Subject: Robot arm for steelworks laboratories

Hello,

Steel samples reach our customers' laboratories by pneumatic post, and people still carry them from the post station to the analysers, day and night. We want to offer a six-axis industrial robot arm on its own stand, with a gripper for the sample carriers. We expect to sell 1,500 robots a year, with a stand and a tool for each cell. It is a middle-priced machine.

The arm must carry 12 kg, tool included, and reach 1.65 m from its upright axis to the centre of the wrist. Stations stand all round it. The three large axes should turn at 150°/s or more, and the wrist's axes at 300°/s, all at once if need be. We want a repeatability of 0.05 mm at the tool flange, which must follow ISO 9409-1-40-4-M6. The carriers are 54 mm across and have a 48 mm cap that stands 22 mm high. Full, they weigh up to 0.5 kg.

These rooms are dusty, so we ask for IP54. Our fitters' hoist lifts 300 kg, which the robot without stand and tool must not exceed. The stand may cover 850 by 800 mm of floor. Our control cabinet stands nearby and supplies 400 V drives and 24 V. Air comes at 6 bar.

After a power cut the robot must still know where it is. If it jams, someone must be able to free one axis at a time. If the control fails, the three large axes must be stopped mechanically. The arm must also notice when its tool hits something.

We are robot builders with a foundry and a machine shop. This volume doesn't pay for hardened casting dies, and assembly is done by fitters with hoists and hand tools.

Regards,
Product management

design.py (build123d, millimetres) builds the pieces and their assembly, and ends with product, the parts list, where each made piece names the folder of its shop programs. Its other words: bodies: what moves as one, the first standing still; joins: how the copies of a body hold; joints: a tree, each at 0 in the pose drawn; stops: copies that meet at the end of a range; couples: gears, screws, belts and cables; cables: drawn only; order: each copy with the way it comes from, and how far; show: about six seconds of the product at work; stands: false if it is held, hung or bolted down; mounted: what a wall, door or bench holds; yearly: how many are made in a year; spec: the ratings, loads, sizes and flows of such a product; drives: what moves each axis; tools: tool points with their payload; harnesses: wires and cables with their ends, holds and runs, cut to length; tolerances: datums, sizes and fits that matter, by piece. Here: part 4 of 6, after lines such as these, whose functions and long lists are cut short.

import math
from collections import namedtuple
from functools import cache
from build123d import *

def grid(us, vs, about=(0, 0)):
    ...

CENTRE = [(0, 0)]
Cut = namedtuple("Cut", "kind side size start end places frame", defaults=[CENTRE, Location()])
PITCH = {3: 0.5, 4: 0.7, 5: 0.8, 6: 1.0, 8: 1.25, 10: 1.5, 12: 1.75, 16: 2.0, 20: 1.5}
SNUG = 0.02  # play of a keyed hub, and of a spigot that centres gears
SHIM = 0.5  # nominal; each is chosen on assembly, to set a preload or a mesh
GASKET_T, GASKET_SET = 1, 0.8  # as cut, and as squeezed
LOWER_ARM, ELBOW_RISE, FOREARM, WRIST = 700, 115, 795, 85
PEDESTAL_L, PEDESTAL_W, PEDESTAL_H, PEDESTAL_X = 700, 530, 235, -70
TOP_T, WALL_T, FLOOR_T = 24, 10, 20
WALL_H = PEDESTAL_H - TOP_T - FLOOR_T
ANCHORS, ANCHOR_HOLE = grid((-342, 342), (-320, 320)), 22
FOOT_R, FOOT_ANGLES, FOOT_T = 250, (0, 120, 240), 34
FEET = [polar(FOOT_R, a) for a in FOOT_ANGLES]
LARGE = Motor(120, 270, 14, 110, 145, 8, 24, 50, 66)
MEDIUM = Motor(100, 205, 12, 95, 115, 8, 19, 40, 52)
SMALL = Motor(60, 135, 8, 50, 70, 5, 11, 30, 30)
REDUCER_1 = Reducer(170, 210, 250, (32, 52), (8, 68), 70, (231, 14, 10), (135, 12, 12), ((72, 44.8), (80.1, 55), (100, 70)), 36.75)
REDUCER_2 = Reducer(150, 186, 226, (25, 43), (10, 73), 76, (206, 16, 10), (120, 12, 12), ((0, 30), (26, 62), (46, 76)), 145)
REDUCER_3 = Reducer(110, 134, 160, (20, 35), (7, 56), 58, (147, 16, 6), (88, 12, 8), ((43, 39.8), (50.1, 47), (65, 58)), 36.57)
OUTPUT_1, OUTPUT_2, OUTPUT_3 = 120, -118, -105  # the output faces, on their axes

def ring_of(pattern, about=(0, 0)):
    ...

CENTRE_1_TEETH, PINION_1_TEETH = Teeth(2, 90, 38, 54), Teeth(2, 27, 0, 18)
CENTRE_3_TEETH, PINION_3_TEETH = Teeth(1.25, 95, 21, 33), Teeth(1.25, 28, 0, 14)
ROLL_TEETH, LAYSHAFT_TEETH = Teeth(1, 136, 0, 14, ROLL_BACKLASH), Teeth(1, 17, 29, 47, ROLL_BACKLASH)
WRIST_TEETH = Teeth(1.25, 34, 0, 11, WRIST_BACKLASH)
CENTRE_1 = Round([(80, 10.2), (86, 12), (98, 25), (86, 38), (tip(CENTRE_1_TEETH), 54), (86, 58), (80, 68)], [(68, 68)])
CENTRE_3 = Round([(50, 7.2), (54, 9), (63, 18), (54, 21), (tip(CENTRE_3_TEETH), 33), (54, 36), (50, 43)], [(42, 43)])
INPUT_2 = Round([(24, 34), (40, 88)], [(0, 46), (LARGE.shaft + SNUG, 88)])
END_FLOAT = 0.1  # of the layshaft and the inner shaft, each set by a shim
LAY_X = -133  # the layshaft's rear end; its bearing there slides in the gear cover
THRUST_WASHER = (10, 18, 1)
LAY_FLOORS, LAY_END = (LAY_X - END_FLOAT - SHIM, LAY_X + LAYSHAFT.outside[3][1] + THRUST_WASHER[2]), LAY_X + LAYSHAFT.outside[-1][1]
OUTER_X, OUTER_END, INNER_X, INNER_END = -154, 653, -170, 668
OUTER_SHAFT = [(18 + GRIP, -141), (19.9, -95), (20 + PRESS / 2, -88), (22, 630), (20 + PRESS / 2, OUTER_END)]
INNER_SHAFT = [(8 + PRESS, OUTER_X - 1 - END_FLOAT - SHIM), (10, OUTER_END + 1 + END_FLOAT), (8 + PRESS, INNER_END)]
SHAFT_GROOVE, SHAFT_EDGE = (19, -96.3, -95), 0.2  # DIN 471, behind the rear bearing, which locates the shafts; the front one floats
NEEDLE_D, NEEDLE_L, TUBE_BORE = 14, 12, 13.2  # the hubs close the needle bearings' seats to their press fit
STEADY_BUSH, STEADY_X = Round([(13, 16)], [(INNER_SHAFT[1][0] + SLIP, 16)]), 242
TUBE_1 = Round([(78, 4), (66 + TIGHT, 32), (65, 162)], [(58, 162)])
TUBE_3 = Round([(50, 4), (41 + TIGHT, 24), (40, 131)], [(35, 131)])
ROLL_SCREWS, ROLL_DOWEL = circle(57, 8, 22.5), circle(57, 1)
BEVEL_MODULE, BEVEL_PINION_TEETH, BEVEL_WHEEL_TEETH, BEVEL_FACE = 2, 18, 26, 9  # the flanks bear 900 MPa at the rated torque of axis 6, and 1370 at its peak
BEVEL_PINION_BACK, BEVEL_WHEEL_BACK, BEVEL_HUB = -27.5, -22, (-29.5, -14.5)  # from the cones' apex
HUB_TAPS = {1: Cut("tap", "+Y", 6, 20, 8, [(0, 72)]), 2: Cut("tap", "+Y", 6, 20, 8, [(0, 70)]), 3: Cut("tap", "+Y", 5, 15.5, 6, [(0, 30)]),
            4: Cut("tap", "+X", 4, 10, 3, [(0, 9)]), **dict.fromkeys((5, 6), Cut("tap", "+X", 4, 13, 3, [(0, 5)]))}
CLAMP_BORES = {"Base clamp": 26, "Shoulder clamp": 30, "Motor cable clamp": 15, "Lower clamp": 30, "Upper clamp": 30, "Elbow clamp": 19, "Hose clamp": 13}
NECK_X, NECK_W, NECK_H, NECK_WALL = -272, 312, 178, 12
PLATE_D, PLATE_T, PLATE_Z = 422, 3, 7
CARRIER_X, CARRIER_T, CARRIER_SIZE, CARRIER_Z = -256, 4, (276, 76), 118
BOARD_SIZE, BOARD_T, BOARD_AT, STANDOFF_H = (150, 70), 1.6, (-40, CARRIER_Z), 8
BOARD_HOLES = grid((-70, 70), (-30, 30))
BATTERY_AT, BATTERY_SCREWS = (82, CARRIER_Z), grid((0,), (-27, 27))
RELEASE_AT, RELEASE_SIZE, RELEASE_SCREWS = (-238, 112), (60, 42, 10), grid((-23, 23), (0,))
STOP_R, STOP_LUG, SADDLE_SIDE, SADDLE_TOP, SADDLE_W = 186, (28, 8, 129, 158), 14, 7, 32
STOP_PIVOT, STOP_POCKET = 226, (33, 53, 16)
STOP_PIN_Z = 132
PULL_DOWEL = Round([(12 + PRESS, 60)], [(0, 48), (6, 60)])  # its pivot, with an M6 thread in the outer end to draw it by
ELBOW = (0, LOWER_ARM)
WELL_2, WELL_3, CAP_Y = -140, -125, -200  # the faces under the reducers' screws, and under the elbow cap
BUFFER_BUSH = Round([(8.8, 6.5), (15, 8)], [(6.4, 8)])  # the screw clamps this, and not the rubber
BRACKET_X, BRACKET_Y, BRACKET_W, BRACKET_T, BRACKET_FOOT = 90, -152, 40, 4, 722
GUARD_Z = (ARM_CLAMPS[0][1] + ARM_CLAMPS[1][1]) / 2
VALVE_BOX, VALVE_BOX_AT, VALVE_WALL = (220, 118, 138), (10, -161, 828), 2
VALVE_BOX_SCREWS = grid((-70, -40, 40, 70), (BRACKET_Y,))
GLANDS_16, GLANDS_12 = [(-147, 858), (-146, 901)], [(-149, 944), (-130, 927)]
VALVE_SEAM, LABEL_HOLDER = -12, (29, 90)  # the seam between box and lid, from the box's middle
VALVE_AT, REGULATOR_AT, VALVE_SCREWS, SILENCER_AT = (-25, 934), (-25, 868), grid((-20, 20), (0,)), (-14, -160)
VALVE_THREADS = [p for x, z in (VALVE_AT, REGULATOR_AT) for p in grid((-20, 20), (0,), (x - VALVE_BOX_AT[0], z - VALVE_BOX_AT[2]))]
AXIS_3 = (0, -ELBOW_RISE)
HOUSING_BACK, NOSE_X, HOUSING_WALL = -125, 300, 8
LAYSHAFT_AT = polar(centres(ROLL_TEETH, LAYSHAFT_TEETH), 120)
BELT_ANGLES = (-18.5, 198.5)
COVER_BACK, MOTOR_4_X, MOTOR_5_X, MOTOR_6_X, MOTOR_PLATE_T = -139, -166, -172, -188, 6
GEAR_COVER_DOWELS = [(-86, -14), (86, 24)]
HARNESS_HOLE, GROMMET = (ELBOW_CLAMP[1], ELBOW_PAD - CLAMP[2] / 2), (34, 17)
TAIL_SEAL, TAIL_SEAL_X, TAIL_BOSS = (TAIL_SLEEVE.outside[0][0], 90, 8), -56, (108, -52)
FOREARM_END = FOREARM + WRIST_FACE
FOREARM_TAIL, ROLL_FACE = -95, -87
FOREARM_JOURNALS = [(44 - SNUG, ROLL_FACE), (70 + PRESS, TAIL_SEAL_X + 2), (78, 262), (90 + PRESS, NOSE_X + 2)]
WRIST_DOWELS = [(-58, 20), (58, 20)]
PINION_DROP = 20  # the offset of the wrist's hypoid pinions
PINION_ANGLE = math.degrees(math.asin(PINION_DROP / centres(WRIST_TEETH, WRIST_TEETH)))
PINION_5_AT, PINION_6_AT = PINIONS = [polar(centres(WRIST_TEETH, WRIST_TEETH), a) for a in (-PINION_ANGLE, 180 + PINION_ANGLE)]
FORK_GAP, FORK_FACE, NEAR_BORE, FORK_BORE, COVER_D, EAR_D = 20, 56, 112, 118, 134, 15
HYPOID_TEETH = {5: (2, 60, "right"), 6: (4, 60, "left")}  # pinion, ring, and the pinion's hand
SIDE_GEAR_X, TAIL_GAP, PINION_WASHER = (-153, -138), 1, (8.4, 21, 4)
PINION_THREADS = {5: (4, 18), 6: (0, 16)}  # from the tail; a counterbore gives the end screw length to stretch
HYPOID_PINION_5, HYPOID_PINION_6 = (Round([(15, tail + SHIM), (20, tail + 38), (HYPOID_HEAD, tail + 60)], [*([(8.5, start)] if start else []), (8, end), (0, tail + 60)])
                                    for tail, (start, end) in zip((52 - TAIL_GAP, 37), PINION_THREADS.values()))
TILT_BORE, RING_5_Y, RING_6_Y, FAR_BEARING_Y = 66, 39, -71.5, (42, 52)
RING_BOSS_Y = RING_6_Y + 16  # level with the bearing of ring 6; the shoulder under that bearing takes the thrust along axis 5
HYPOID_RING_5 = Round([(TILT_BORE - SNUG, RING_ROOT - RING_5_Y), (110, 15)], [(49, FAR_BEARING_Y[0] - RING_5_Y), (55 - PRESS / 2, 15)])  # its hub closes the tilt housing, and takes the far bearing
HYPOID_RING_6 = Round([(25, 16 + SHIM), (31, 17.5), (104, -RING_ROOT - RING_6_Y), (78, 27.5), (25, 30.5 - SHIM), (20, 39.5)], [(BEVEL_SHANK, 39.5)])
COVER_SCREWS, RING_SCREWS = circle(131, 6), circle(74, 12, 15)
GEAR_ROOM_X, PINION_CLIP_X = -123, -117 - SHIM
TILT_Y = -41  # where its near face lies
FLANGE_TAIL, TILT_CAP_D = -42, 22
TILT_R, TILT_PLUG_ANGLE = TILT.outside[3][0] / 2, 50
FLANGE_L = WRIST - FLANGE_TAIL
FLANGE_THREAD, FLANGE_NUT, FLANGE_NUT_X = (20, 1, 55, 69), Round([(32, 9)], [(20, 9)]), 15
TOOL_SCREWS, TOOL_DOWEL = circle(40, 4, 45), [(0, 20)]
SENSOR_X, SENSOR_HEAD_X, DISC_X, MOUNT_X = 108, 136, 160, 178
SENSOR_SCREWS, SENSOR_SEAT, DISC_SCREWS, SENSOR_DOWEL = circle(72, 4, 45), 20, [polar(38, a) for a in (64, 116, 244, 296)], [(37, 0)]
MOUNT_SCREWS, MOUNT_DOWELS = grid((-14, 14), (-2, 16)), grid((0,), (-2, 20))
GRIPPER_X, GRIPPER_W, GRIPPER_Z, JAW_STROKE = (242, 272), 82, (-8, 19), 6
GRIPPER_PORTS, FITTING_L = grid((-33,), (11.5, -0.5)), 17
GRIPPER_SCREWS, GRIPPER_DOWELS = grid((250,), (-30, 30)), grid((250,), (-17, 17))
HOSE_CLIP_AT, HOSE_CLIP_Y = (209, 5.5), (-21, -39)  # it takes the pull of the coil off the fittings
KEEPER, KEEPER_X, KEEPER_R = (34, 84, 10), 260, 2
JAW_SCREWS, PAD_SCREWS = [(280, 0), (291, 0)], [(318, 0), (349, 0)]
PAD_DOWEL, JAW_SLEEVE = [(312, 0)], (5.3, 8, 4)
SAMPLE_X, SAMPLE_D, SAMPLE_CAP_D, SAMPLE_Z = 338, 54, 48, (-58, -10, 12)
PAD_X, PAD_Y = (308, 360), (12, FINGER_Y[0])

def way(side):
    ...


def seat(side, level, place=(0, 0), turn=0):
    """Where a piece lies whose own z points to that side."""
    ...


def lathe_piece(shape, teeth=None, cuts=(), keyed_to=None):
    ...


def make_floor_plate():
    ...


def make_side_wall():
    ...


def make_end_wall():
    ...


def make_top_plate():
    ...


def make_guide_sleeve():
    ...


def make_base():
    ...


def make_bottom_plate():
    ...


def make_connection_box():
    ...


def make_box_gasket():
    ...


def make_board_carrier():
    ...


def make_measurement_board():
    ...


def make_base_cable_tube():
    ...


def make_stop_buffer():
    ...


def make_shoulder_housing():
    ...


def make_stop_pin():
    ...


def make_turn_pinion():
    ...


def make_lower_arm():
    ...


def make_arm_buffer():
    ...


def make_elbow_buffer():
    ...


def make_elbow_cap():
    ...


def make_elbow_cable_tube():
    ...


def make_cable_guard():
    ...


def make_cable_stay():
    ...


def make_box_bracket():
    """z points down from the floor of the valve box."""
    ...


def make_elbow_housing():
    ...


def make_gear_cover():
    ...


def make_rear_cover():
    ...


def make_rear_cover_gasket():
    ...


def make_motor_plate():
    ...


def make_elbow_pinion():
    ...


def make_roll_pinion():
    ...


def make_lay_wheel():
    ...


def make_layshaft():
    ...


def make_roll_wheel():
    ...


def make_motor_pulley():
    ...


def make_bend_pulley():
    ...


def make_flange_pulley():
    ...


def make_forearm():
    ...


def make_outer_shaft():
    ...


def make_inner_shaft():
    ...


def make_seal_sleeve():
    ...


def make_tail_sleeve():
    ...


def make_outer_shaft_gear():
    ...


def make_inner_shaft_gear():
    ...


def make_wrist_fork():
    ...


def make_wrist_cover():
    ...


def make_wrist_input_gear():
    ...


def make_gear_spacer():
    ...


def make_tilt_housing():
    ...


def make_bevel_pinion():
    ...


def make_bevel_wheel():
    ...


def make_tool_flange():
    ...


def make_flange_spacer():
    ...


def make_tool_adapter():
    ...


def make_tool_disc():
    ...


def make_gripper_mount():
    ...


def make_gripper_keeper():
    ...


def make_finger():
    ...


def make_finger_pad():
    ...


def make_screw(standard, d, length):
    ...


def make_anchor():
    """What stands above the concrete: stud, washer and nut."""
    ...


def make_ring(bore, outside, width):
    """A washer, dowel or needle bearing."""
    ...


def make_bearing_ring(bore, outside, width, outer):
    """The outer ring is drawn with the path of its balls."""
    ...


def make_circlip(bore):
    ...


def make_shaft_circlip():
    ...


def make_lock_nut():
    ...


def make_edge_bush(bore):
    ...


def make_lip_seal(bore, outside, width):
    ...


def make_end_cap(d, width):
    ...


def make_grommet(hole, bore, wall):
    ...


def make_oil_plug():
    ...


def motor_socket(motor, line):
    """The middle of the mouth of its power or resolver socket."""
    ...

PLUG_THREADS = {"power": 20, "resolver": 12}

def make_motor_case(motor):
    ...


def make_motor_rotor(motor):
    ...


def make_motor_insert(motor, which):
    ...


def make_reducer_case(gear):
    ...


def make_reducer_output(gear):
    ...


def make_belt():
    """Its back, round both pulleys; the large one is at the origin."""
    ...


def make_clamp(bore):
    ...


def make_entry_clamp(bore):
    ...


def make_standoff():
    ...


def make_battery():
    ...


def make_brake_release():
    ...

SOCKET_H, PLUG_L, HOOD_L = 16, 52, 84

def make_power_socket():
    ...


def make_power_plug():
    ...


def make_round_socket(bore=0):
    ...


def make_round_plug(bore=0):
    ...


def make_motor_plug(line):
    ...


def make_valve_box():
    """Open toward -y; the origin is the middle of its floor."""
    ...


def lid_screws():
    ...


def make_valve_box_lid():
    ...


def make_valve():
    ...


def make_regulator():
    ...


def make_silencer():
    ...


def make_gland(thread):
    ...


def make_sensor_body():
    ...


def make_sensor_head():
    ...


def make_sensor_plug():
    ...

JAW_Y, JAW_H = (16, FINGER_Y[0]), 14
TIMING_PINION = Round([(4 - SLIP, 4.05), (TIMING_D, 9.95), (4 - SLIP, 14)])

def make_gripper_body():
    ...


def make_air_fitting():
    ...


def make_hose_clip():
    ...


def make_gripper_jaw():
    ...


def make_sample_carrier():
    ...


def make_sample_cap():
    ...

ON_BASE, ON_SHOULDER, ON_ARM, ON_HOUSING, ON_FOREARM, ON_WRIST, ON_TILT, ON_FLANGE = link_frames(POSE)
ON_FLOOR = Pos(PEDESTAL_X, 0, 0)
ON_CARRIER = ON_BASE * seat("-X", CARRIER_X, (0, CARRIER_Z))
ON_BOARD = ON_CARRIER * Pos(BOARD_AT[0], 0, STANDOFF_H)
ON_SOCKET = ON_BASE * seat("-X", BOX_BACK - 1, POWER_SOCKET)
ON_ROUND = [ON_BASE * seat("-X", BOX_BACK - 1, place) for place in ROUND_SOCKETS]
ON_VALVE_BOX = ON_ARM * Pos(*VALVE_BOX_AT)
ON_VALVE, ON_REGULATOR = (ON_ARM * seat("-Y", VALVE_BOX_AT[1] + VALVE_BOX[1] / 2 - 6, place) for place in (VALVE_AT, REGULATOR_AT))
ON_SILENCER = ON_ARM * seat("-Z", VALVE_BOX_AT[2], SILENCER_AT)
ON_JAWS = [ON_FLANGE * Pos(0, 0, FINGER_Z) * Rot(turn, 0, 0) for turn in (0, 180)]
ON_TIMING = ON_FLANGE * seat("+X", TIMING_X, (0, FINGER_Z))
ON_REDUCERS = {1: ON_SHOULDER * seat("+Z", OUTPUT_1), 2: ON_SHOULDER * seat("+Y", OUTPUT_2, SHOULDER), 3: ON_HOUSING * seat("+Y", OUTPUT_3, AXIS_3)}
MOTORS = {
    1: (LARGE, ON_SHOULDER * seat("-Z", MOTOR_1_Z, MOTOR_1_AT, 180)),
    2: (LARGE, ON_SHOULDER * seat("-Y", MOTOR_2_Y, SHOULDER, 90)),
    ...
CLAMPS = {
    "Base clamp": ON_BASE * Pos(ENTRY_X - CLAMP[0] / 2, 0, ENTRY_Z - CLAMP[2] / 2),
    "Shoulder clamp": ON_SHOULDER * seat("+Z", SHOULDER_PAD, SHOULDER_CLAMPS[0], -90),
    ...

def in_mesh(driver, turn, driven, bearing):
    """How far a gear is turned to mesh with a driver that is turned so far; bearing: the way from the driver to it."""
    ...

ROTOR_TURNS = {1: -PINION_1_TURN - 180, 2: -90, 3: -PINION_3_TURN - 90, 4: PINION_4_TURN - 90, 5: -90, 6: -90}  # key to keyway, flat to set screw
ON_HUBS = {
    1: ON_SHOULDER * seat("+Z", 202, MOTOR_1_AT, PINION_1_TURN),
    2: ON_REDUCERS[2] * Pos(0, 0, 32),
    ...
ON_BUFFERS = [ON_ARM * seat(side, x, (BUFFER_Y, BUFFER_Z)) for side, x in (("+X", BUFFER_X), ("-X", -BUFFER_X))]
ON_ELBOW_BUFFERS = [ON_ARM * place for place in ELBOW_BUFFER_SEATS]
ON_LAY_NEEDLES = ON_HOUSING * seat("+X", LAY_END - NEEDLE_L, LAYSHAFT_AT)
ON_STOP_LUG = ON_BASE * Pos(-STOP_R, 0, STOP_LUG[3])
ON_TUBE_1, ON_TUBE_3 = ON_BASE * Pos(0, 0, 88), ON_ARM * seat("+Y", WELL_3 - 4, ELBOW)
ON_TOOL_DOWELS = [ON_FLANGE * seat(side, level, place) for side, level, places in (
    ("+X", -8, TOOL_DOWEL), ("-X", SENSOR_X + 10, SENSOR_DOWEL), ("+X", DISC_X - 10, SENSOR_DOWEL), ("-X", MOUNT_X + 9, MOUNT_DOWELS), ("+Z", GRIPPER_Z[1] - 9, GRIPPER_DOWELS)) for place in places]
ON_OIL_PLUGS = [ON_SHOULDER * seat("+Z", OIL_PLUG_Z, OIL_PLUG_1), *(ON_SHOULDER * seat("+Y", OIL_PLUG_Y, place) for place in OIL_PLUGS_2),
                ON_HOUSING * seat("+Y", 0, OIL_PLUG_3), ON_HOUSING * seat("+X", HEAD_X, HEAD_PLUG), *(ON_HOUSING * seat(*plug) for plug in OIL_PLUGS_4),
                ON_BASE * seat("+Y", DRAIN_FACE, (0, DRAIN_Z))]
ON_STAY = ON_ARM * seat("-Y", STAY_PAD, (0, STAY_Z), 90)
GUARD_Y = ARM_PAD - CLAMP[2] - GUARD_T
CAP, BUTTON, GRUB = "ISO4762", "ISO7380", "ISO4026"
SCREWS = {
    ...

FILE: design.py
    "Pinion screw": ("pinion 5", CAP, 8, 20, ON_WRIST, "-X", SIDE_GEAR_X[0] - PINION_WASHER[2], [PINION_5_AT]),
    "Ring gear screw": ("tilt", CAP, 4, 14, ON_TILT, "+Y", RING_5_Y + HYPOID_RING_5.outside[-1][1], RING_SCREWS),
    "Wrist oil plug": ("tilt", GRUB, 10, 10, ON_TILT * Rot(0, -TILT_PLUG_ANGLE, 0), "+X", TILT_R - 0.5, CENTRE),
    "Tool screw": ("flange", CAP, 6, 20, ON_FLANGE, "+X", 9, TOOL_SCREWS),
    "Sensor screw": ("flange", CAP, 6, 30, ON_FLANGE, "+X", SENSOR_X + SENSOR_SEAT, SENSOR_SCREWS),
    "Disc screw": ("flange", CAP, 6, 20, ON_FLANGE, "+X", DISC_X + 10, DISC_SCREWS),
    "Mount screw": ("flange", CAP, 6, 20, ON_FLANGE, "-X", DISC_X + 10, MOUNT_SCREWS),
    "Hose clip screw": ("flange", CAP, 3, 25, ON_FLANGE, "-Y", HOSE_CLIP_Y[1], [HOSE_CLIP_AT]),
    "Gripper screw": ("flange", CAP, 5, 45, ON_FLANGE, "-Z", GRIPPER_Z[0] - KEEPER[2], GRIPPER_SCREWS),
    **{f"{side} finger screw": (f"{side.lower()} jaw", CAP, 5, 20, place, "+Y", 40, JAW_SCREWS) for side, place in zip(("Left", "Right"), ON_JAWS)},
    **{f"{side} pad screw": (f"{side.lower()} jaw", CAP, 4, 16, place, "+Y", 41, PAD_SCREWS) for side, place in zip(("Left", "Right"), ON_JAWS)},
}
# name: catalogue name, (bore, outside, width), where, the copy that holds the outer ring, the copy in the inner ring
BEARINGS = {
    "Centre bearing 1": ("ball bearing 61816", (80, 100, 10), ON_SHOULDER * seat("+Z", 223), "Shoulder housing-1", "Centre gear 1-1"),
    "Centre bearing 3": ("ball bearing 61810", (50, 65, 7), ON_HOUSING * seat("+Y", -29, AXIS_3), "Elbow housing-1", "Centre gear 3-1"),
    "Nose bearing": ("angular-contact ball bearing 71918, sealed and greased for life", (90, 125, 18), ON_HOUSING * seat("+X", 268), "Elbow housing-1", "Forearm-1"),
    "Tail bearing": ("angular-contact ball bearing 71914", (70, 100, 16), ON_HOUSING * seat("+X", -85), "Elbow housing-1", "Forearm-1"),
    "Rear lay bearing": ("ball bearing 6000", (10, 26, 8), ON_HOUSING * seat("+X", LAY_X, LAYSHAFT_AT), "Gear cover-1", "Layshaft-1"),
    "Rear shaft bearing": ("ball bearing 61804", (20, 32, 7), ON_FOREARM * seat("+X", FOREARM_TAIL), "Forearm-1", "Outer shaft-1"),
    "Front shaft bearing": ("ball bearing 61904", (20, 37, 9), ON_FOREARM * seat("+X", FOREARM_END - 9), "Forearm-1", "Outer shaft-1"),
    "Pinion bearing 5": ("double-row angular-contact ball bearing 3202", (15, 35, 16), ON_WRIST * seat("+X", -117, PINION_5_AT), "Wrist fork-1", "Hypoid pinion 5-1"),
    "Pinion bearing 6": ("double-row angular-contact ball bearing 3202", (15, 35, 16), ON_WRIST * seat("+X", -117, PINION_6_AT), "Wrist fork-1", "Hypoid pinion 6-1"),
    "Ring bearing": ("double-row angular-contact ball bearing 3005", (25, 47, 16), ON_WRIST * seat("+Y", RING_6_Y), "Wrist fork-1", "Hypoid ring 6-1"),
    "Near tilt bearing": ("angular-contact ball bearing 71904", (20, 37, 9), ON_TILT * seat("+Y", TILT_Y), "Tilt housing-1", "Hypoid ring 6-1"),
    "Far tilt bearing": ("angular-contact ball bearing 71907", (35, 55, 10), ON_TILT * seat("+Y", FAR_BEARING_Y[0]), "Hypoid ring 5-1", "Wrist cover-1"),
    "Front flange bearing": ("double-row angular-contact ball bearing 3804", (20, 32, 10), ON_TILT * seat("+X", 38), "Tilt housing-1", "Tool flange-1"),
    "Rear flange bearing": ("ball bearing 6001", (12, 28, 8), ON_TILT * seat("+X", FLANGE_TAIL), "Tilt housing-1", "Tool flange-1"),
}
# Lips are drawn as they lie on their shafts; the joint faces of the oil rooms are closed by flange sealant, and neither it nor the oil is drawn
# name: (bore, outside, width), where, the copy that it is pressed into
SEALS = {
    "Tube seal 1": ((65, 90, 8), ON_SHOULDER * seat("-Z", 243), "Shoulder housing-1"),
    "Tube seal 3": ((40, 58, 7), ON_HOUSING * seat("-Y", -14, AXIS_3), "Elbow housing-1"),
    "Nose seal": ((100, 125, 10), ON_HOUSING * seat("-X", NOSE_X - 1), "Elbow housing-1"),
    "Tail seal": (TAIL_SEAL, ON_HOUSING * seat("-X", TAIL_SEAL_X), "Elbow housing-1"),
    "Tail shaft seal": ((22, 30, 4), ON_FOREARM * seat("-X", FOREARM_TAIL + 14), "Forearm-1"),
    "Rear shaft seal": ((20, 32, 7), ON_HOUSING * seat("+X", -132), "Gear cover-1"),
    "Front shaft seal": ((22, 32, 7), ON_FOREARM * seat("+X", FOREARM_END - 18), "Forearm-1"),
    "Near tilt seal": ((100, NEAR_BORE, 6), ON_WRIST * seat("-Y", -21), "Wrist fork-1"),
    "Far tilt seal": ((100, FORK_BORE, 6), ON_WRIST * seat("+Y", 21), "Wrist fork-1"),
    "Flange seal": ((24, 32, 4), ON_TILT * seat("-X", 53.5), "Tilt housing-1"),
}
# name: (bore, outside), where, body
SHIMS = {
    "Roll shim": ((70, 90), ON_FOREARM * seat("-X", -85), "forearm"),
    "Lay shim": ((19, 25.8), ON_HOUSING * seat("+X", LAY_FLOORS[0], LAYSHAFT_AT), "housing"),
    "Shaft shim": ((10, 16), ON_FOREARM * seat("-X", INNER_SHAFT[0][1] + SHIM), "inner shaft"),
    "Bevel shim": ((15, 21), ON_TILT * seat("+X", BEVEL_HUB[1]), "flange"),
    "Far tilt shim": ((35, 45), ON_TILT * seat("+Y", FAR_BEARING_Y[1]), "forearm"),
    "Near tilt shim": ((20, 28), ON_TILT * seat("+Y", TILT_Y - SHIM), "ring 6"),
    "Ring shim": ((25, 35), ON_TILT * seat("+Y", RING_BOSS_Y), "ring 6"),
    "Pinion shim 5": ((15, 21), ON_WRIST * seat("-X", SHIM - 101, PINION_5_AT), "pinion 5"),
    "Pinion shim 6": ((15, 21), ON_WRIST * seat("-X", SHIM - 101, PINION_6_AT), "pinion 6"),
    **{f"Circlip shim {k}": ((25, 34.8), ON_WRIST * seat("-X", PINION_CLIP_X + SHIM, place), "forearm") for k, place in zip((5, 6), PINIONS)},
}


def shim(name):
    (bore, outside), place, _ = SHIMS[name]
    return place * make_ring(bore + 0.15, outside, SHIM)


def edge_bushes(place, tube):
    bore, length = tube.inside[0]
    return [place * end * make_edge_bush(bore) for end in (Rot(180, 0, 0), Pos(0, 0, length))]


def screws(name):
    _, standard, d, length, frame, side, level, places = SCREWS[name]
    return [frame * seat(side, level, place) * make_screw(standard, d, length) for place in places]


def bearing(name, outer):
    return BEARINGS[name][2] * make_bearing_ring(*BEARINGS[name][1], outer)


def seal(name):
    return SEALS[name][1] * make_lip_seal(*SEALS[name][0])


def motor_part(axis, which):
    motor, place = MOTORS[axis]
    if which == "rotor":
        return place * Rot(0, 0, ROTOR_TURNS[axis]) * make_motor_rotor(motor)
    return place * (make_motor_case(motor) if which == "case" else make_motor_insert(motor, which))


def motor_plugs(line):
    return [place * Pos(*motor_socket(motor, line)) * Rot(-90, 0, 0) * make_motor_plug(line) for motor, place in MOTORS.values() if motor != SMALL]


if __name__ == "__main__":
    assembly = Compound(children=[
        ON_FLOOR * make_floor_plate(),  # Floor plate-1
        *[place * make_side_wall() for place in (seat(s, y, (PEDESTAL_X, FLOOR_T + WALL_H / 2)) for s, y in (("+Y", -PEDESTAL_W / 2), ("-Y", PEDESTAL_W / 2)))],  # Side wall
        *[ON_FLOOR * seat(s, x, (0, FLOOR_T + WALL_H / 2)) * make_end_wall() for s, x in (("+X", -PEDESTAL_L / 2), ("-X", PEDESTAL_L / 2))],  # End wall
        ON_BASE * make_top_plate(),  # Top plate-1
        *[ON_FLOOR * Pos(*place) * make_anchor() for place in ANCHORS],  # Anchor
        *[ON_BASE * Pos(*place, -9) * make_guide_sleeve() for place in FEET[1:]],  # Guide sleeve
        *[ON_BASE * Pos(*place, FOOT_T) * make_ring(17, 30, 3) for place in FEET],  # Foot washer
        ON_BASE * make_base(),  # Base-1
        ON_BASE * Pos(0, 0, PLATE_Z - PLATE_T) * make_bottom_plate(),  # Bottom plate-1
        ON_TUBE_1 * make_base_cable_tube(),  # Base cable tube-1
        *edge_bushes(ON_TUBE_1, TUBE_1),  # Base tube bush
        ON_BASE * seat("+Z", STOP_LUG[2], (-STOP_R, 0), 90) * make_stop_buffer(),  # Stop buffer-1
        ON_BASE * make_connection_box(),  # Connection box-1
        ON_BASE * seat("+X", NECK_X - GASKET_T) * make_box_gasket(),  # Box gasket-1
        ON_CARRIER * make_board_carrier(),  # Board carrier-1
        *[ON_BOARD * Pos(*place, -STANDOFF_H) * make_standoff() for place in BOARD_HOLES],  # Standoff
        ON_BOARD * make_measurement_board(),  # Measurement board-1
        ON_CARRIER * Pos(BATTERY_AT[0], 0, CARRIER_T) * make_battery(),  # Backup battery-1
        ON_BASE * Pos(*RELEASE_AT, NECK_H + 1) * make_brake_release(),  # Brake release button-1
        ON_SOCKET * make_power_socket(),  # Power socket-1
        ON_SOCKET * make_power_plug(),  # Power plug-1
        *[place * make_round_socket() for place in ON_ROUND[:2]],  # Round socket
        *[place * make_round_plug() for place in ON_ROUND[:2]],  # Round plug
        ON_ROUND[2] * make_round_socket(4),  # Air socket-1
        ON_ROUND[2] * make_round_plug(8),  # Air coupling-1
        ON_BASE * seat("+Z", OUTPUT_1) * make_reducer_output(REDUCER_1),  # Reducer 1 output-1
        ON_REDUCERS[1] * make_reducer_case(REDUCER_1),  # Reducer 1 case-1
        ON_REDUCERS[1] * Pos(0, 0, 45) * lathe_piece(CENTRE_1, CENTRE_1_TEETH),  # Centre gear 1-1
        ON_HUBS[1] * make_turn_pinion(),  # Turn pinion-1
        ON_SHOULDER * make_shoulder_housing(),  # Shoulder housing-1
        ON_SHOULDER * Pos(STOP_R, 0, STOP_PIN_Z) * make_stop_pin(),  # Stop pin-1
        ON_SHOULDER * seat("+X", STOP_R - 30, (0, STOP_PIVOT)) * lathe_piece(PULL_DOWEL),  # Stop pivot-1
        *[place * make_oil_plug() for place in ON_OIL_PLUGS],  # Oil plug
        ON_ARM * seat("+Y", OUTPUT_2) * make_reducer_output(REDUCER_2),  # Reducer 2 output-1
        ON_REDUCERS[2] * make_reducer_case(REDUCER_2),  # Reducer 2 case-1
        ON_HUBS[2] * lathe_piece(INPUT_2, cuts=[HUB_TAPS[2]], keyed_to=LARGE),  # Input gear 2-1
        ON_ARM * make_lower_arm(),  # Lower arm-1
        ON_ARM * seat("-Y", -196) * make_end_cap(160, 12),  # Sealing cap-1
        ON_ARM * seat("-Y", CAP_Y, ELBOW) * make_elbow_cap(),  # Elbow cap-1
        ON_TUBE_3 * make_elbow_cable_tube(),  # Elbow cable tube-1
        *edge_bushes(ON_TUBE_3, TUBE_3),  # Elbow tube bush
        ON_ARM * seat("+Y", GUARD_Y, (0, GUARD_Z)) * make_cable_guard(),  # Cable guard-1
        ON_STAY * make_cable_stay(),  # Cable stay-1
        *[place * make_arm_buffer() for place in ON_BUFFERS],  # Arm buffer
        *[place * make_elbow_buffer() for place in ON_ELBOW_BUFFERS],  # Elbow buffer
        *[place * lathe_piece(BUFFER_BUSH) for place in (*ON_BUFFERS, *ON_ELBOW_BUFFERS, ON_STOP_LUG)],  # Buffer bush
        *[ON_ARM * seat("-Z", VALVE_BOX_AT[2], (0, BRACKET_Y), turn) * make_box_bracket() for turn in (0, 180)],  # Box bracket
        ON_VALVE_BOX * make_valve_box(),  # Valve box-1
        ON_VALVE_BOX * make_valve_box_lid(),  # Valve box lid-1
        ON_VALVE * make_valve(),  # Gripper valve-1
        ON_REGULATOR * make_regulator(),  # Sensor regulator-1
        ON_SILENCER * make_silencer(),  # Exhaust silencer-1
        *[ON_ARM * seat("+X", VALVE_BOX_AT[0] + VALVE_BOX[0] / 2, place) * make_gland(16) for place in GLANDS_16],  # Large gland
        *[ON_ARM * seat("+X", VALVE_BOX_AT[0] + VALVE_BOX[0] / 2, place) * make_gland(12) for place in GLANDS_12],  # Small gland
        ON_ARM * seat("+Y", OUTPUT_3, ELBOW) * make_reducer_output(REDUCER_3),  # Reducer 3 output-1
        ON_REDUCERS[3] * make_reducer_case(REDUCER_3),  # Reducer 3 case-1
        ON_REDUCERS[3] * Pos(0, 0, 40) * lathe_piece(CENTRE_3, CENTRE_3_TEETH),  # Centre gear 3-1
        ON_HUBS[3] * make_elbow_pinion(),  # Elbow pinion-1
        ON_HOUSING * make_elbow_housing(),  # Elbow housing-1
        ON_HOUSING * make_gear_cover(),  # Gear cover-1
        *[ON_HOUSING * seat("+X", HOUSING_BACK - 7, place) * make_ring(0, 6, 16) for place in GEAR_COVER_DOWELS],  # Cover dowel
        ON_HOUSING * seat("-X", HOUSING_BACK, HARNESS_HOLE) * make_grommet(*GROMMET, HOUSING_BACK - COVER_BACK),  # Grommet-1
        ON_HOUSING * make_rear_cover(),  # Rear cover-1
        ON_HOUSING * seat("+X", COVER_BACK - GASKET_T) * make_rear_cover_gasket(),  # Rear cover gasket-1
        ON_HOUSING * seat("+X", LAY_X, LAYSHAFT_AT, in_mesh(ROLL_TEETH, 0, LAYSHAFT_TEETH, 120)) * make_layshaft(),  # Layshaft-1
        ON_HOUSING * seat("+X", -120, LAYSHAFT_AT) * make_lay_wheel(),  # Lay wheel-1
        ON_HUBS[4] * make_roll_pinion(),  # Roll pinion-1
        *[MOTORS[k][1] * Rot(0, 0, 90) * make_motor_plate() for k in (5, 6)],  # Motor plate
        *[ON_HUBS[k] * make_motor_pulley() for k in (5, 6)],  # Motor pulley
        *[ON_HOUSING * seat("+X", x + 19, turn=angle) * make_belt() for x, angle in zip((MOTOR_5_X, MOTOR_6_X), BELT_ANGLES)],  # Belt
        ON_FOREARM * seat("-X", OUTER_SHAFT[0][1]) * make_bend_pulley(),  # Bend pulley-1
        ON_FOREARM * seat("-X", INNER_SHAFT[0][1]) * make_flange_pulley(),  # Flange pulley-1
        *[ON_FOREARM * seat("+X", x) * make_ring(*THRUST_WASHER) for x in (OUTER_X - 1 - END_FLOAT, OUTER_END + END_FLOAT)],  # Thrust washer
        ON_HOUSING * seat("-X", LAY_FLOORS[1], LAYSHAFT_AT) * make_ring(*THRUST_WASHER),  # Thrust washer-3
        ON_LAY_NEEDLES * make_ring(10 + SNUG, NEEDLE_D, NEEDLE_L),  # Lay needle bearing-1
        *[ON_FOREARM * seat("+X", x) * make_ring(10.04, NEEDLE_D, NEEDLE_L) for x in (OUTER_X, OUTER_END - NEEDLE_L)],  # Shaft needle bearing
        ON_FOREARM * make_forearm(),  # Forearm-1
        ON_FOREARM * seat("-X", NOSE_X + 2) * make_seal_sleeve(),  # Seal sleeve-1
        ON_FOREARM * seat("-X", FOREARM_JOURNALS[1][1]) * make_tail_sleeve(),  # Tail sleeve-1
        ON_FOREARM * seat("-X", ROLL_FACE + 9, ROLL_DOWEL[0]) * make_ring(0, 6, 16),  # Roll dowel-1
        ON_FOREARM * seat("+X", -102) * make_roll_wheel(),  # Roll wheel-1
        ON_FOREARM * seat("+X", 0) * make_outer_shaft(),  # Outer shaft-1
        ON_FOREARM * seat("-X", SHAFT_GROOVE[2] - 0.05) * make_shaft_circlip(),  # Shaft circlip-1
        ON_FOREARM * seat("+X", 0) * make_inner_shaft(),  # Inner shaft-1
        ON_FOREARM * seat("+X", STEADY_X) * lathe_piece(STEADY_BUSH),  # Steady bush-1
        ON_FOREARM * seat("-X", OUTER_END) * make_outer_shaft_gear(),  # Outer shaft gear-1
        ON_FOREARM * seat("-X", INNER_END) * make_inner_shaft_gear(),  # Inner shaft gear-1
        *[ON_FOREARM * seat("+X", FOREARM_END - 9, place) * make_ring(0, 6, 16) for place in WRIST_DOWELS],  # Wrist dowel
        ON_WRIST * make_wrist_fork(),  # Wrist fork-1
        ON_WRIST * make_wrist_cover(),  # Wrist cover-1
        ON_WRIST * seat("-Y", -74.5) * make_end_cap(56, 4),  # Wrist cap-1
        *[ON_WRIST * seat("+X", x, place, in_mesh(WRIST_TEETH, 0, WRIST_TEETH, angle)) * make_wrist_input_gear()
          for x, place, angle in zip(SIDE_GEAR_X, PINIONS, (-PINION_ANGLE, 180 + PINION_ANGLE))],  # Wrist input gear
        ON_WRIST * seat("+X", -132, PINION_5_AT) * make_gear_spacer(),  # Gear spacer-1
        ON_WRIST * seat("-X", SIDE_GEAR_X[0], PINION_5_AT) * make_ring(*PINION_WASHER),  # Pinion washer-1

        ON_WRIST * seat("+X", SIDE_GEAR_X[0] + TAIL_GAP, PINION_5_AT) * lathe_piece(HYPOID_PINION_5),  # Hypoid pinion 5-1
        ON_WRIST * seat("+X", SIDE_GEAR_X[1], PINION_6_AT) * lathe_piece(HYPOID_PINION_6),  # Hypoid pinion 6-1
        *[ON_WRIST * seat("+X", -78, place) * make_ring(20.04, 26, 16) for place in PINIONS],  # Pinion needle bearing
        *[ON_WRIST * seat("-X", PINION_CLIP_X, place) * make_circlip(35) for place in PINIONS],  # Pinion circlip
        ON_TILT * seat("+X", 48.05) * make_circlip(32),  # Flange circlip-1
        shim("Roll shim"),  # Roll shim-1
        shim("Lay shim"),  # Lay shim-1
        shim("Shaft shim"),  # Shaft shim-1
        shim("Far tilt shim"),  # Far tilt shim-1
        shim("Near tilt shim"),  # Near tilt shim-1
        shim("Ring shim"),  # Ring shim-1
        shim("Pinion shim 5"),  # Pinion shim 5-1
        shim("Pinion shim 6"),  # Pinion shim 6-1
        shim("Circlip shim 5"),  # Circlip shim 5-1
        shim("Circlip shim 6"),  # Circlip shim 6-1
        shim("Bevel shim"),  # Bevel shim-1
        ON_TILT * seat("+Y", RING_5_Y) * lathe_piece(HYPOID_RING_5, cuts=[Cut("drill", "+Z", 4.5, 15, 8, RING_SCREWS)]),  # Hypoid ring 5-1
        ON_TILT * seat("+Y", RING_6_Y) * lathe_piece(HYPOID_RING_6),  # Hypoid ring 6-1
        ON_TILT * seat("+Y", TILT_Y) * make_tilt_housing(),  # Tilt housing-1
        ON_TILT * seat("-X", -49) * make_end_cap(TILT_CAP_D, 6),  # Tilt cap-1
        *screws("Wrist oil plug"),  # Wrist oil plug
        ON_TILT * seat("+Y", 0, turn=180) * make_bevel_pinion(),  # Bevel pinion-1
        ON_FLANGE * seat("+X", -WRIST, turn=180 + 180 / BEVEL_WHEEL_TEETH) * make_bevel_wheel(),  # Bevel wheel-1
        ON_FLANGE * seat("+X", -FLANGE_L) * make_tool_flange(),  # Tool flange-1
        ON_TILT * seat("+X", FLANGE_NUT_X) * make_lock_nut(),  # Flange nut-1
        ON_TILT * seat("+X", FLANGE_NUT_X + FLANGE_NUT.outside[0][1]) * make_flange_spacer(),  # Flange spacer-1
        *[place * make_ring(0, 6, 16) for place in ON_TOOL_DOWELS],  # Tool dowel
        ON_FLANGE * seat("+X", -4) * make_tool_adapter(),  # Tool adapter-1
        ON_FLANGE * seat("+X", SENSOR_X) * make_sensor_body(),  # Collision sensor-1
        ON_FLANGE * seat("+X", SENSOR_HEAD_X) * make_sensor_head(),  # Collision sensor head-1
        ON_FLANGE * Pos(SENSOR_HEAD_X + 15, 0, 53) * make_sensor_plug(),  # Sensor plug-1
        ON_FLANGE * seat("+X", DISC_X) * make_tool_disc(),  # Tool disc-1
        ON_FLANGE * make_gripper_mount(),  # Gripper mount-1
        ON_FLANGE * make_gripper_body(),  # Gripper body-1
        *[ON_FLANGE * seat("-X", GRIPPER_X[0], place) * make_air_fitting() for place in GRIPPER_PORTS],  # Air fitting
        ON_FLANGE * Pos(KEEPER_X, 0, GRIPPER_Z[0] - KEEPER[2]) * make_gripper_keeper(),  # Gripper keeper-1
        *[place * make_gripper_jaw() for place in ON_JAWS],  # Gripper jaw
        ON_TIMING * lathe_piece(TIMING_PINION),  # Gripper pinion-1
        *[place * make_finger() for place in ON_JAWS],  # Finger
        *[place * make_finger_pad() for place in ON_JAWS],  # Finger pad
        *[jaw * seat("+Y", JAW_Y[1] - JAW_SLEEVE[2] / 2, place) * make_ring(*JAW_SLEEVE) for jaw in ON_JAWS for place in JAW_SCREWS],  # Jaw sleeve
        *[jaw * seat("+Y", PAD_Y[1] - 6, PAD_DOWEL[0]) * make_ring(0, 3, 10) for jaw in ON_JAWS],  # Pad dowel
        ON_FLANGE * make_hose_clip(),  # Hose clip-1
        ON_FLANGE * Pos(SAMPLE_X, 0, 0) * make_sample_carrier(),  # Sample carrier-1
        ON_FLANGE * Pos(SAMPLE_X, 0, 0) * make_sample_cap(),  # Sample cap-1
        CLAMPS["Base clamp"] * make_entry_clamp(CLAMP_BORES["Base clamp"]),  # Base clamp-1
        CLAMPS["Shoulder clamp"] * make_clamp(CLAMP_BORES["Shoulder clamp"]),  # Shoulder clamp-1
        CLAMPS["Motor cable clamp"] * make_clamp(CLAMP_BORES["Motor cable clamp"]),  # Motor cable clamp-1
        CLAMPS["Lower clamp"] * make_clamp(CLAMP_BORES["Lower clamp"]),  # Lower clamp-1
        CLAMPS["Upper clamp"] * make_clamp(CLAMP_BORES["Upper clamp"]),  # Upper clamp-1
        CLAMPS["Elbow clamp"] * make_clamp(CLAMP_BORES["Elbow clamp"]),  # Elbow clamp-1
        CLAMPS["Hose clamp"] * make_clamp(CLAMP_BORES["Hose clamp"]),  # Hose clamp-1
        motor_part(1, "case"),  # Motor 1 case-1
        motor_part(1, "stator"),  # Motor 1 stator-1
        motor_part(1, "rotor"),  # Motor 1 rotor-1
        motor_part(1, "brake"),  # Motor 1 brake-1
        motor_part(1, "resolver"),  # Motor 1 resolver-1
        motor_part(2, "case"),  # Motor 2 case-1
        motor_part(2, "stator"),  # Motor 2 stator-1
        motor_part(2, "rotor"),  # Motor 2 rotor-1
        motor_part(2, "brake"),  # Motor 2 brake-1
        motor_part(2, "resolver"),  # Motor 2 resolver-1
        motor_part(3, "case"),  # Motor 3 case-1
        motor_part(3, "stator"),  # Motor 3 stator-1
        motor_part(3, "rotor"),  # Motor 3 rotor-1
        motor_part(3, "brake"),  # Motor 3 brake-1
        motor_part(3, "resolver"),  # Motor 3 resolver-1
        motor_part(4, "case"),  # Motor 4 case-1
        motor_part(4, "stator"),  # Motor 4 stator-1
        motor_part(4, "rotor"),  # Motor 4 rotor-1
        motor_part(4, "brake"),  # Motor 4 brake-1
        motor_part(4, "resolver"),  # Motor 4 resolver-1
        motor_part(5, "case"),  # Motor 5 case-1
        motor_part(5, "stator"),  # Motor 5 stator-1
        motor_part(5, "rotor"),  # Motor 5 rotor-1
        motor_part(5, "brake"),  # Motor 5 brake-1
        motor_part(5, "resolver"),  # Motor 5 resolver-1
        motor_part(6, "case"),  # Motor 6 case-1
        motor_part(6, "stator"),  # Motor 6 stator-1
        motor_part(6, "rotor"),  # Motor 6 rotor-1
        motor_part(6, "brake"),  # Motor 6 brake-1
        motor_part(6, "resolver"),  # Motor 6 resolver-1
        *motor_plugs("power"),  # Motor plug
        *motor_plugs("resolver"),  # Resolver plug
        bearing("Centre bearing 1", outer=True),  # Centre bearing 1 outer ring-1
        bearing("Centre bearing 1", outer=False),  # Centre bearing 1 inner ring-1
        bearing("Centre bearing 3", outer=True),  # Centre bearing 3 outer ring-1
        bearing("Centre bearing 3", outer=False),  # Centre bearing 3 inner ring-1
        bearing("Nose bearing", outer=True),  # Nose bearing outer ring-1
        bearing("Nose bearing", outer=False),  # Nose bearing inner ring-1
        bearing("Tail bearing", outer=True),  # Tail bearing outer ring-1
        bearing("Tail bearing", outer=False),  # Tail bearing inner ring-1
        bearing("Rear lay bearing", outer=True),  # Rear lay bearing outer ring-1
        bearing("Rear lay bearing", outer=False),  # Rear lay bearing inner ring-1
        bearing("Rear shaft bearing", outer=True),  # Rear shaft bearing outer ring-1
        bearing("Rear shaft bearing", outer=False),  # Rear shaft bearing inner ring-1
        bearing("Front shaft bearing", outer=True),  # Front shaft bearing outer ring-1
        bearing("Front shaft bearing", outer=False),  # Front shaft bearing inner ring-1
        bearing("Pinion bearing 5", outer=True),  # Pinion bearing 5 outer ring-1
        bearing("Pinion bearing 5", outer=False),  # Pinion bearing 5 inner ring-1
        bearing("Pinion bearing 6", outer=True),  # Pinion bearing 6 outer ring-1
        bearing("Pinion bearing 6", outer=False),  # Pinion bearing 6 inner ring-1
        bearing("Ring bearing", outer=True),  # Ring bearing outer ring-1
        bearing("Ring bearing", outer=False),  # Ring bearing inner ring-1
        bearing("Near tilt bearing", outer=True),  # Near tilt bearing outer ring-1
        bearing("Near tilt bearing", outer=False),  # Near tilt bearing inner ring-1
        bearing("Far tilt bearing", outer=True),  # Far tilt bearing outer ring-1
        bearing("Far tilt bearing", outer=False),  # Far tilt bearing inner ring-1
        bearing("Front flange bearing", outer=True),  # Front flange bearing outer ring-1
        bearing("Front flange bearing", outer=False),  # Front flange bearing inner ring-1
        bearing("Rear flange bearing", outer=True),  # Rear flange bearing outer ring-1
        bearing("Rear flange bearing", outer=False),  # Rear flange bearing inner ring-1
        seal("Tube seal 1"),  # Tube seal 1-1
        seal("Tube seal 3"),  # Tube seal 3-1
        seal("Nose seal"),  # Nose seal-1
        seal("Tail seal"),  # Tail seal-1
        seal("Tail shaft seal"),  # Tail shaft seal-1
        seal("Rear shaft seal"),  # Rear shaft seal-1
        seal("Front shaft seal"),  # Front shaft seal-1
        seal("Near tilt seal"),  # Near tilt seal-1
        seal("Far tilt seal"),  # Far tilt seal-1
        seal("Flange seal"),  # Flange seal-1
        *screws("Foot bolt"),  # Foot bolt
        *screws("Base screw"),  # Base screw
        *screws("Bottom plate screw"),  # Bottom plate screw
        *screws("Connection box screw"),  # Connection box screw
        *screws("Carrier screw"),  # Carrier screw
        *screws("Earth stud"),  # Earth stud
        *screws("Box earth stud"),  # Box earth stud
        *screws("Stop buffer screw"),  # Stop buffer screw
        *screws("Board screw"),  # Board screw
        *screws("Battery screw"),  # Battery screw
        *screws("Release screw"),  # Release screw
        *screws("Socket screw"),  # Socket screw
        *screws("Hood screw"),  # Hood screw
        *screws("Reducer 1 screw"),  # Reducer 1 screw
        *screws("Reducer 2 screw"),  # Reducer 2 screw
        *screws("Reducer 3 screw"),  # Reducer 3 screw
        *screws("Motor 1 screw"),  # Motor 1 screw
        *screws("Motor 2 screw"),  # Motor 2 screw
        *screws("Motor 3 screw"),  # Motor 3 screw
        *screws("Motor 4 screw"),  # Motor 4 screw
        *screws("Motor 5 screw"),  # Motor 5 screw
        *screws("Motor 6 screw"),  # Motor 6 screw
        *screws("Base clamp screw"),  # Base clamp screw
        *screws("Shoulder clamp screw"),  # Shoulder clamp screw
        *screws("Motor cable clamp screw"),  # Motor cable clamp screw
        *screws("Elbow clamp screw"),  # Elbow clamp screw
        *screws("Hose clamp screw"),  # Hose clamp screw
        *screws("Arm foot screw"),  # Arm foot screw
        *screws("Arm head screw"),  # Arm head screw
        *screws("Elbow cap screw"),  # Elbow cap screw
        *screws("Guard screw"),  # Guard screw
        *screws("Stay screw"),  # Stay screw
        *screws("Front buffer screw"),  # Front buffer screw
        *screws("Rear buffer screw"),  # Rear buffer screw
        *screws("Front bracket screw"),  # Front bracket screw
        *screws("Rear bracket screw"),  # Rear bracket screw
        *screws("Valve box screw"),  # Valve box screw
        *screws("Lid screw"),  # Lid screw
        *screws("Valve screw"),  # Valve screw
        *screws("Regulator screw"),  # Regulator screw
        *screws("Elbow buffer screw"),  # Elbow buffer screw
        *screws("Rear elbow buffer screw"),  # Rear elbow buffer screw
        *screws("Gear cover screw"),  # Gear cover screw
        *screws("Plate 5 screw"),  # Plate 5 screw
        *screws("Plate 6 screw"),  # Plate 6 screw
        *screws("Rear cover screw"),  # Rear cover screw
        *screws("Set screw 1"),  # Set screw 1
        *screws("Set screw 2"),  # Set screw 2
        *screws("Set screw 3"),  # Set screw 3
        *screws("Set screw 4"),  # Set screw 4
        *screws("Set screw 5"),  # Set screw 5
        *screws("Set screw 6"),  # Set screw 6
        *screws("Roll wheel screw"),  # Roll wheel screw
        *screws("Wrist screw"),  # Wrist screw
        *screws("Wrist cover screw"),  # Wrist cover screw
        *screws("Pinion screw"),  # Pinion screw
        *screws("Ring gear screw"),  # Ring gear screw
        *screws("Tool screw"),  # Tool screw
        *screws("Sensor screw"),  # Sensor screw
        *screws("Disc screw"),  # Disc screw
        *screws("Mount screw"),  # Mount screw
        *screws("Hose clip screw"),  # Hose clip screw
        *screws("Gripper screw"),  # Gripper screw
        *screws("Left finger screw"),  # Left finger screw
        *screws("Right finger screw"),  # Right finger screw
        *screws("Left pad screw"),  # Left pad screw
        *screws("Right pad screw"),  # Right pad screw
    ])


# ================================================================ Pieces
def spot(frame, *point):
    return [round(v, 3) for v in (frame * Pos(*point)).position]


def aim(frame, *direction):
    """A side's name or a vector of that frame, as a unit vector."""
    local = way(direction[0]) if len(direction) == 1 else Vector(*direction).normalized()
    return [round(v, 6) for v in (frame * Pos(local)).position - frame.position]


def copies(name, count=1):
    return [f"{name}-{k + 1}" for k in range(count)]


def threads(d, start, end, places=CENTRE, axis="Z", male=False, pitch=None):
    return [{"male": male, "d": d, "pitch": pitch or PITCH[d], "from": list(seat(axis, start, p).position), "to": list(seat(axis, end, p).position)} for p in places]


def bought(name, finish, grams=None, **more):
    return {"bought": name, "finish": finish, **({"grams": grams} if grams else {}), **more}


WHITE, BLACK, GREY = "#eceeec paint", "#24272a paint", "#d3d6d4 paint"
MADE = {
    ("mild steel S235", BLACK): ["Floor plate", "Side wall", "End wall", "Top plate"],
    ("mild steel S235", "zinc steel"): ["Bottom plate", "Board carrier", "Motor plate"],
    ("mild steel S235", WHITE): ["Cable guard", "Cable stay", "Box bracket"],
    ("cast iron", WHITE): ["Base"],
    ("ductile iron", WHITE): ["Shoulder housing", "Lower arm", "Tilt housing"],
    ("aluminium A356", WHITE): ["Elbow cap", "Elbow housing", "Gear cover", "Rear cover", "Forearm", "Wrist fork", "Wrist cover"],
    ("aluminium A356", BLACK): ["Connection box"],
    ("steel C45", "steel"): ["Guide sleeve", "Base cable tube", "Elbow cable tube", "Gear spacer", "Flange spacer", "Seal sleeve", "Tail sleeve"],
    ("steel C45", "blackened steel"): ["Motor pulley"],
    ("hardened shaft steel", "steel"): ["Outer shaft", "Inner shaft"],
    ("case-hardening steel 16MnCr5", "steel"): ["Turn pinion", "Elbow pinion", "Roll pinion", "Lay wheel", "Layshaft", "Roll wheel", "Outer shaft gear",
                                                "Inner shaft gear", "Wrist input gear", "Bevel pinion", "Bevel wheel"],
    ("alloy steel 42CrMo4", "steel"): ["Tool flange"],
    ("steel C45", "zinc steel"): ["Stop pin"],
    ("alloy steel 42CrMo4", "blackened steel"): ["Bend pulley", "Flange pulley"],
    ("aluminium 6061-T6", "aluminium"): ["Tool adapter", "Tool disc", "Gripper mount", "Gripper keeper", "Finger", "Finger pad"],
    ("rubber NBR", "black rubber"): ["Arm buffer", "Elbow buffer", "Stop buffer", "Box gasket", "Rear cover gasket"],
    ("FR4", "green plastic"): ["Measurement board"],
}
PIECES = {name: {"folder": name.lower().replace(" ", "_"), "material": material, "finish": finish} for (material, finish), names in MADE.items() for name in names}
MOTOR_PARTS = {"case": (WHITE, 0.27), "stator": ("copper", 0.4), "rotor": ("steel", 0.2), "brake": ("blackened steel", 0.11), "resolver": ("brass", 0.02)}
MOTOR_NAMES = {LARGE: ("AC servo motor 2.5 kW 400 V, 8 N m rated, 19 N m peak, 4500 rpm, with resolver and 24 V brake 18 N m", 11000),
               MEDIUM: ("AC servo motor 1 kW 400 V, 3.2 N m rated, 9.5 N m peak, 4500 rpm, with resolver and 24 V brake 6 N m", 5600),
               SMALL: ("AC servo motor 400 W 400 V, 1.3 N m rated, 3.8 N m peak, 5000 rpm, with resolver and 24 V brake 1.5 N m", 1700)}
OILED_MOTORS = (1, 2, 3, 4)  # their shafts stand in the gears' oil, which a lip seal inside each motor keeps from winding and brake
for k, (motor, _) in MOTORS.items():
    name = MOTOR_NAMES[motor][0] + (", oil-tight shaft end with FKM lip seal" if k in OILED_MOTORS else "")
    for which, (finish, share) in MOTOR_PARTS.items():
        PIECES[f"Motor {k} {which}"] = bought(name, finish, round(share * MOTOR_NAMES[motor][1]))
    if motor != SMALL:
        PIECES[f"Motor {k} case"]["threads"] = [t for line, d in PLUG_THREADS.items()
                                                for t in threads(d, motor.square / 2, motor.square / 2 - 11, [motor_socket(motor, line)[::2]], "Y", pitch=1)]
for k, gear, name, grams, third in ((1, REDUCER_1, "hollow cycloidal reducer, 980 N m, 36.75:1, with main bearings and seal", (7400, 10400, 3700), "Centre gear 1"),
                                    (2, REDUCER_2, "cycloidal reducer, 1200 N m, 145:1, with main bearings and seal", (5500, 8400, 500), "Input gear 2"),
                                    (3, REDUCER_3, "hollow cycloidal reducer, 265 N m, 36.57:1, with main bearings and seal", (2300, 4000, 1200), "Centre gear 3")):
    PIECES[f"Reducer {k} case"] = bought(name, WHITE, grams[0], material="steel")
    PIECES[f"Reducer {k} output"] = bought(name, "steel", grams[1], threads=threads(gear.output[2], 0, 2 * gear.output[2], ring_of(gear.output)))
    PIECES[third] = bought(name, "steel", grams[2])
PIECES["Input gear 2"]["threads"] = threads(HUB_TAPS[2].size, HUB_TAPS[2].start, LARGE.shaft / 2 - 1, HUB_TAPS[2].places, "Y")
for (k, (pinion, ring, hand)), d, grams in zip(HYPOID_TEETH.items(), (110, 104), (330, 800)):
    name = f"hypoid reducer set {ring // pinion}:1, {pinion} and {ring} teeth, outer module {d / ring:.2f}, offset {PINION_DROP}, {hand}-hand pinion, hardened and lapped as a pair"
    PIECES[f"Hypoid pinion {k}"] = bought(name, "steel", 190, threads=threads(8, *PINION_THREADS[k]))
    PIECES[f"Hypoid ring {k}"] = bought(name, "steel", grams)
GRIPPER, SENSOR, SAMPLE = "pneumatic gripper cylinder, bore 25, 6 bar, with parallel jaws on a rack and pinion set", "pneumatic collision sensor, size 92", "pneumatic-post sample carrier 54"
box_x, box_y, box_z = VALVE_BOX_AT
PIECES |= {name: {"bought": f"{s[1]} M{s[2]}x{s[3]}"} for name, s in SCREWS.items()}
PIECES |= {f"{name} {ring} ring": bought(b[0], "steel") for name, b in BEARINGS.items() for ring in ("outer", "inner")}
PIECES |= {name: bought("shaft seal {}x{}x{} FKM".format(*s[0]), "black rubber", material="rubber FKM") for name, s in SEALS.items()}
PIECES |= {name: bought("shim washer DIN 988 {}x{:.0f}x{}".format(*s[0], SHIM), "steel") for name, s in SHIMS.items()}
PIECES |= {name: bought("split cable clamp with rubber insert and steel spacer sleeves", "white plastic" if name in ("Lower clamp", "Upper clamp", "Motor cable clamp") else "black plastic", 30,
                        material="PA6") for name in CLAMPS}
for name in ("Reducer 1 screw", "Reducer 2 screw", "Reducer 3 screw", "Motor 1 screw", "Motor 2 screw", "Motor 3 screw", "Elbow cap screw", "Guard screw", "Front bracket screw", "Rear bracket screw",
             "Lid screw", "Rear cover screw", "Wrist screw", "Wrist cover screw", "Wrist oil plug", "Motor cable clamp screw", "Disc screw",
             "Left finger screw", "Right finger screw", "Left pad screw", "Right pad screw"):
    PIECES[name]["finish"] = "zinc steel"
PIECES |= {
    "Anchor": bought("floor anchor M20 with nut and washer", "zinc steel", 250),
    "Buffer bush": bought("flanged spacer bush for M6, 8 long", "zinc steel"),
    "Base clamp": bought("split cable entry frame IP65, with sealing insert, gasket and steel spacer sleeves", "black plastic", 45, material="PA6"),
    "Hose clip": bought("twin clamp for 6 mm hoses, with a steel spacer sleeve", "white plastic", 5, material="PA6"),
    **{name: bought(f"push-in edge bush for a {tube.inside[0][0]} bore", "black plastic", material="PA6") for name, tube in (("Base tube bush", TUBE_1), ("Elbow tube bush", TUBE_3))},
    "Flange nut": bought("slotted lock nut KMK 4, M20x1, with locking insert and set screw", "steel", threads=threads(20, 0, FLANGE_NUT.outside[0][1], pitch=1)),
    "Steady bush": bought("self-lubricating plain bush 10x13x16, bronze with a PTFE lining", "bronze", material="phosphor bronze"),
    "Shaft circlip": bought("circlip DIN 471 20x1.2", "blackened steel", material="spring steel"),
    "Jaw sleeve": bought("centring sleeve 8x4 for M5", "steel"),
    "Pad dowel": {"bought": "ISO2338 3x10"},
    "Foot washer": {"bought": "ISO7089 M16"},
    "Pinion washer": bought("thick washer DIN 7349 {}x{}x{}".format(*PINION_WASHER), "steel"),
    "Thrust washer": bought("thrust washer 10x18x1", "bronze", material="phosphor bronze"),
    "Standoff": {"bought": "STANDOFF M3x8"},
    "Stop pivot": bought("hardened pull dowel pin ISO 8735 12 m6 x 60, with an air flat", "steel", threads=threads(6, *(z for _, z in PULL_DOWEL.inside))),
    **{name: {"bought": "ISO2338 6x16"} for name in ("Cover dowel", "Wrist dowel", "Roll dowel", "Tool dowel")},
    "Shaft needle bearing": bought("sealed needle bearing HK1012-RS", "steel"),
    "Lay needle bearing": bought("needle bearing HK1012", "steel"),
    "Pinion needle bearing": bought("needle bearing HK2016", "steel"),
    "Pinion circlip": bought("circlip DIN 472 35x1.5", "blackened steel", material="spring steel", flexible=True),
    "Flange circlip": bought("spiral retaining ring 32x1.2 for bores, without lugs", "blackened steel", material="spring steel", flexible=True),
    "Oil plug": bought("oil plug M12x1.75 with sealing ring", "zinc steel", threads=threads(12, 0, -10, male=True)),
    "Sealing cap": bought("rubber-coated end cap 160x12", WHITE, 190, material="rubber NBR"),
    "Wrist cap": bought("rubber-coated end cap 56x4", WHITE, 18, material="rubber NBR"),
    "Tilt cap": bought("rubber-coated end cap 22x6", WHITE, 4, material="rubber NBR"),
    "Grommet": bought(f"split grommet for a {GROMMET[0]} hole and a {GROMMET[1]} cable", "black rubber", material="rubber EPDM"),
    "Belt": bought("toothed belt HTD 230-5M-9", "black rubber", 9, material="rubber CR"),
    "Backup battery": bought("lithium backup pack 3.6 V 17 Ah for the turn counters, with its protection", "dark blue plastic", 130),
    "Brake release button": bought("sealed brake release unit 24 V 6 A, with six sunk changeover push buttons and a gasket", "dark grey plastic", 60),
    "Power socket": bought("heavy-duty socket 16B, 40 poles and leading PE, 16 A 500 V", "#77777a paint", 220, threads=threads(5, SOCKET_H, 4, grid((-35, 35), (0,)))),
    "Power plug": bought("heavy-duty hood plug 16B, 40 poles and leading PE, 16 A 500 V", "#77777a paint", 380),
    "Round socket": bought("M23 panel socket", "nickel", 50, threads=threads(20, 0, -10, male=True) + threads(23, 6, SOCKET_H, male=True, pitch=1)),
    "Round plug": bought("M23 cable plug", "nickel", 90, threads=threads(23, 6, SOCKET_H, pitch=1)),
    "Air socket": bought("bulkhead air union M20 for 6 mm hose", "nickel", 50, threads=threads(20, 0, -10, male=True) + threads(23, 6, SOCKET_H, male=True, pitch=1)),
    "Air coupling": bought("screw-on air coupling with seal, for 12 mm hose", "nickel", 90, threads=threads(23, 6, SOCKET_H, pitch=1)),
    "Motor plug": bought("sealed M23 power plug, 5 poles and PE, 28 A 630 V", WHITE, 45, threads=threads(PLUG_THREADS["power"], 0, -10, male=True, pitch=1)),
    "Resolver plug": bought("sealed M12 signal plug, 12 poles", WHITE, 20, threads=threads(PLUG_THREADS["resolver"], 0, -10, male=True, pitch=1)),
    "Valve box": bought("sheet-steel terminal box 220x138x71, drilled to order", GREY, 1400, material="steel", threads=[
        *threads(4, VALVE_SEAM, VALVE_SEAM + 12, lid_screws(), "Y"),
        *threads(6, 0, 6, [(x - box_x, y - box_y) for x, y in VALVE_BOX_SCREWS]),
        *threads(4, VALVE_BOX[1] / 2 - 6, VALVE_BOX[1] / 2 - 0.5, VALVE_THREADS, "Y"),
        *threads(12, 0, 6, [(SILENCER_AT[0] - box_x, SILENCER_AT[1] - box_y)], pitch=1.5),
        *(t for d, places in ((16, GLANDS_16), (12, GLANDS_12))
          for t in threads(d, VALVE_BOX[0] / 2, VALVE_BOX[0] / 2 - 6, [(y - box_y, z - box_z) for y, z in places], "X", pitch=1.5))]),
    "Valve box lid": bought("terminal box lid 220x138x47 with gasket", GREY, 880, material="steel"),
    "Gripper valve": bought("5/2 solenoid valve 24 V 2 W on a sub-base with terminals and a common exhaust port", "aluminium", 140),
    "Sensor regulator": bought("relieving pressure regulator 0.5 to 6 bar, with a through port for the supply", "aluminium", 110),
    "Exhaust silencer": bought("bulkhead exhaust silencer M12x1.5 for 6 mm hose", "brass", 18, threads=threads(12, 0, -14, male=True, pitch=1.5)),
    "Large gland": bought("GLAND M16", "dark grey plastic"),  # with a two-hole insert, for a cable and a hose
    "Small gland": bought("GLAND M12", "dark grey plastic"),
    "Collision sensor": bought(SENSOR, "aluminium", 420),
    "Collision sensor head": bought(SENSOR, "#4b4a45 paint", 260, threads=threads(6, DISC_X - SENSOR_HEAD_X, DISC_X - SENSOR_HEAD_X - 12, DISC_SCREWS)
                                    + threads(8, 53, 60, [(0, 15)], "Y", male=True, pitch=1)),
    "Sensor plug": bought("M8 angled plug, 3 poles", "#d9cf6a plastic", 8, threads=threads(8, 0, 7, pitch=1)),
    "Gripper body": bought(GRIPPER, BLACK, 260, threads=threads(5, GRIPPER_X[0], GRIPPER_X[0] + 4.5, GRIPPER_PORTS, "X")),
    "Air fitting": bought("push-in fitting M5 for 6 mm hose", "nickel", 5, threads=threads(5, 0, -4, male=True)),
    "Gripper jaw": bought(GRIPPER, "blackened steel", 55, threads=threads(5, JAW_Y[1] - JAW_SLEEVE[2] / 2, JAW_Y[1] - 12, JAW_SCREWS, "Y")),
    "Gripper pinion": bought(GRIPPER, "steel", 3),
    "Sample carrier": bought(SAMPLE, "#21493c plastic", 150, prop=True),
    "Sample cap": bought(SAMPLE, "aluminium", 110, prop=True),
}


# ================================================================ Bodies and joins
def motor_copies(axis, parts=("case", "stator", "brake", "resolver")):
    return [f"Motor {axis} {which}-1" for which in parts]


HUBS = {1: "Turn pinion-1", 2: "Input gear 2-1", 3: "Elbow pinion-1", 4: "Roll pinion-1", 5: "Motor pulley-1", 6: "Motor pulley-2"}
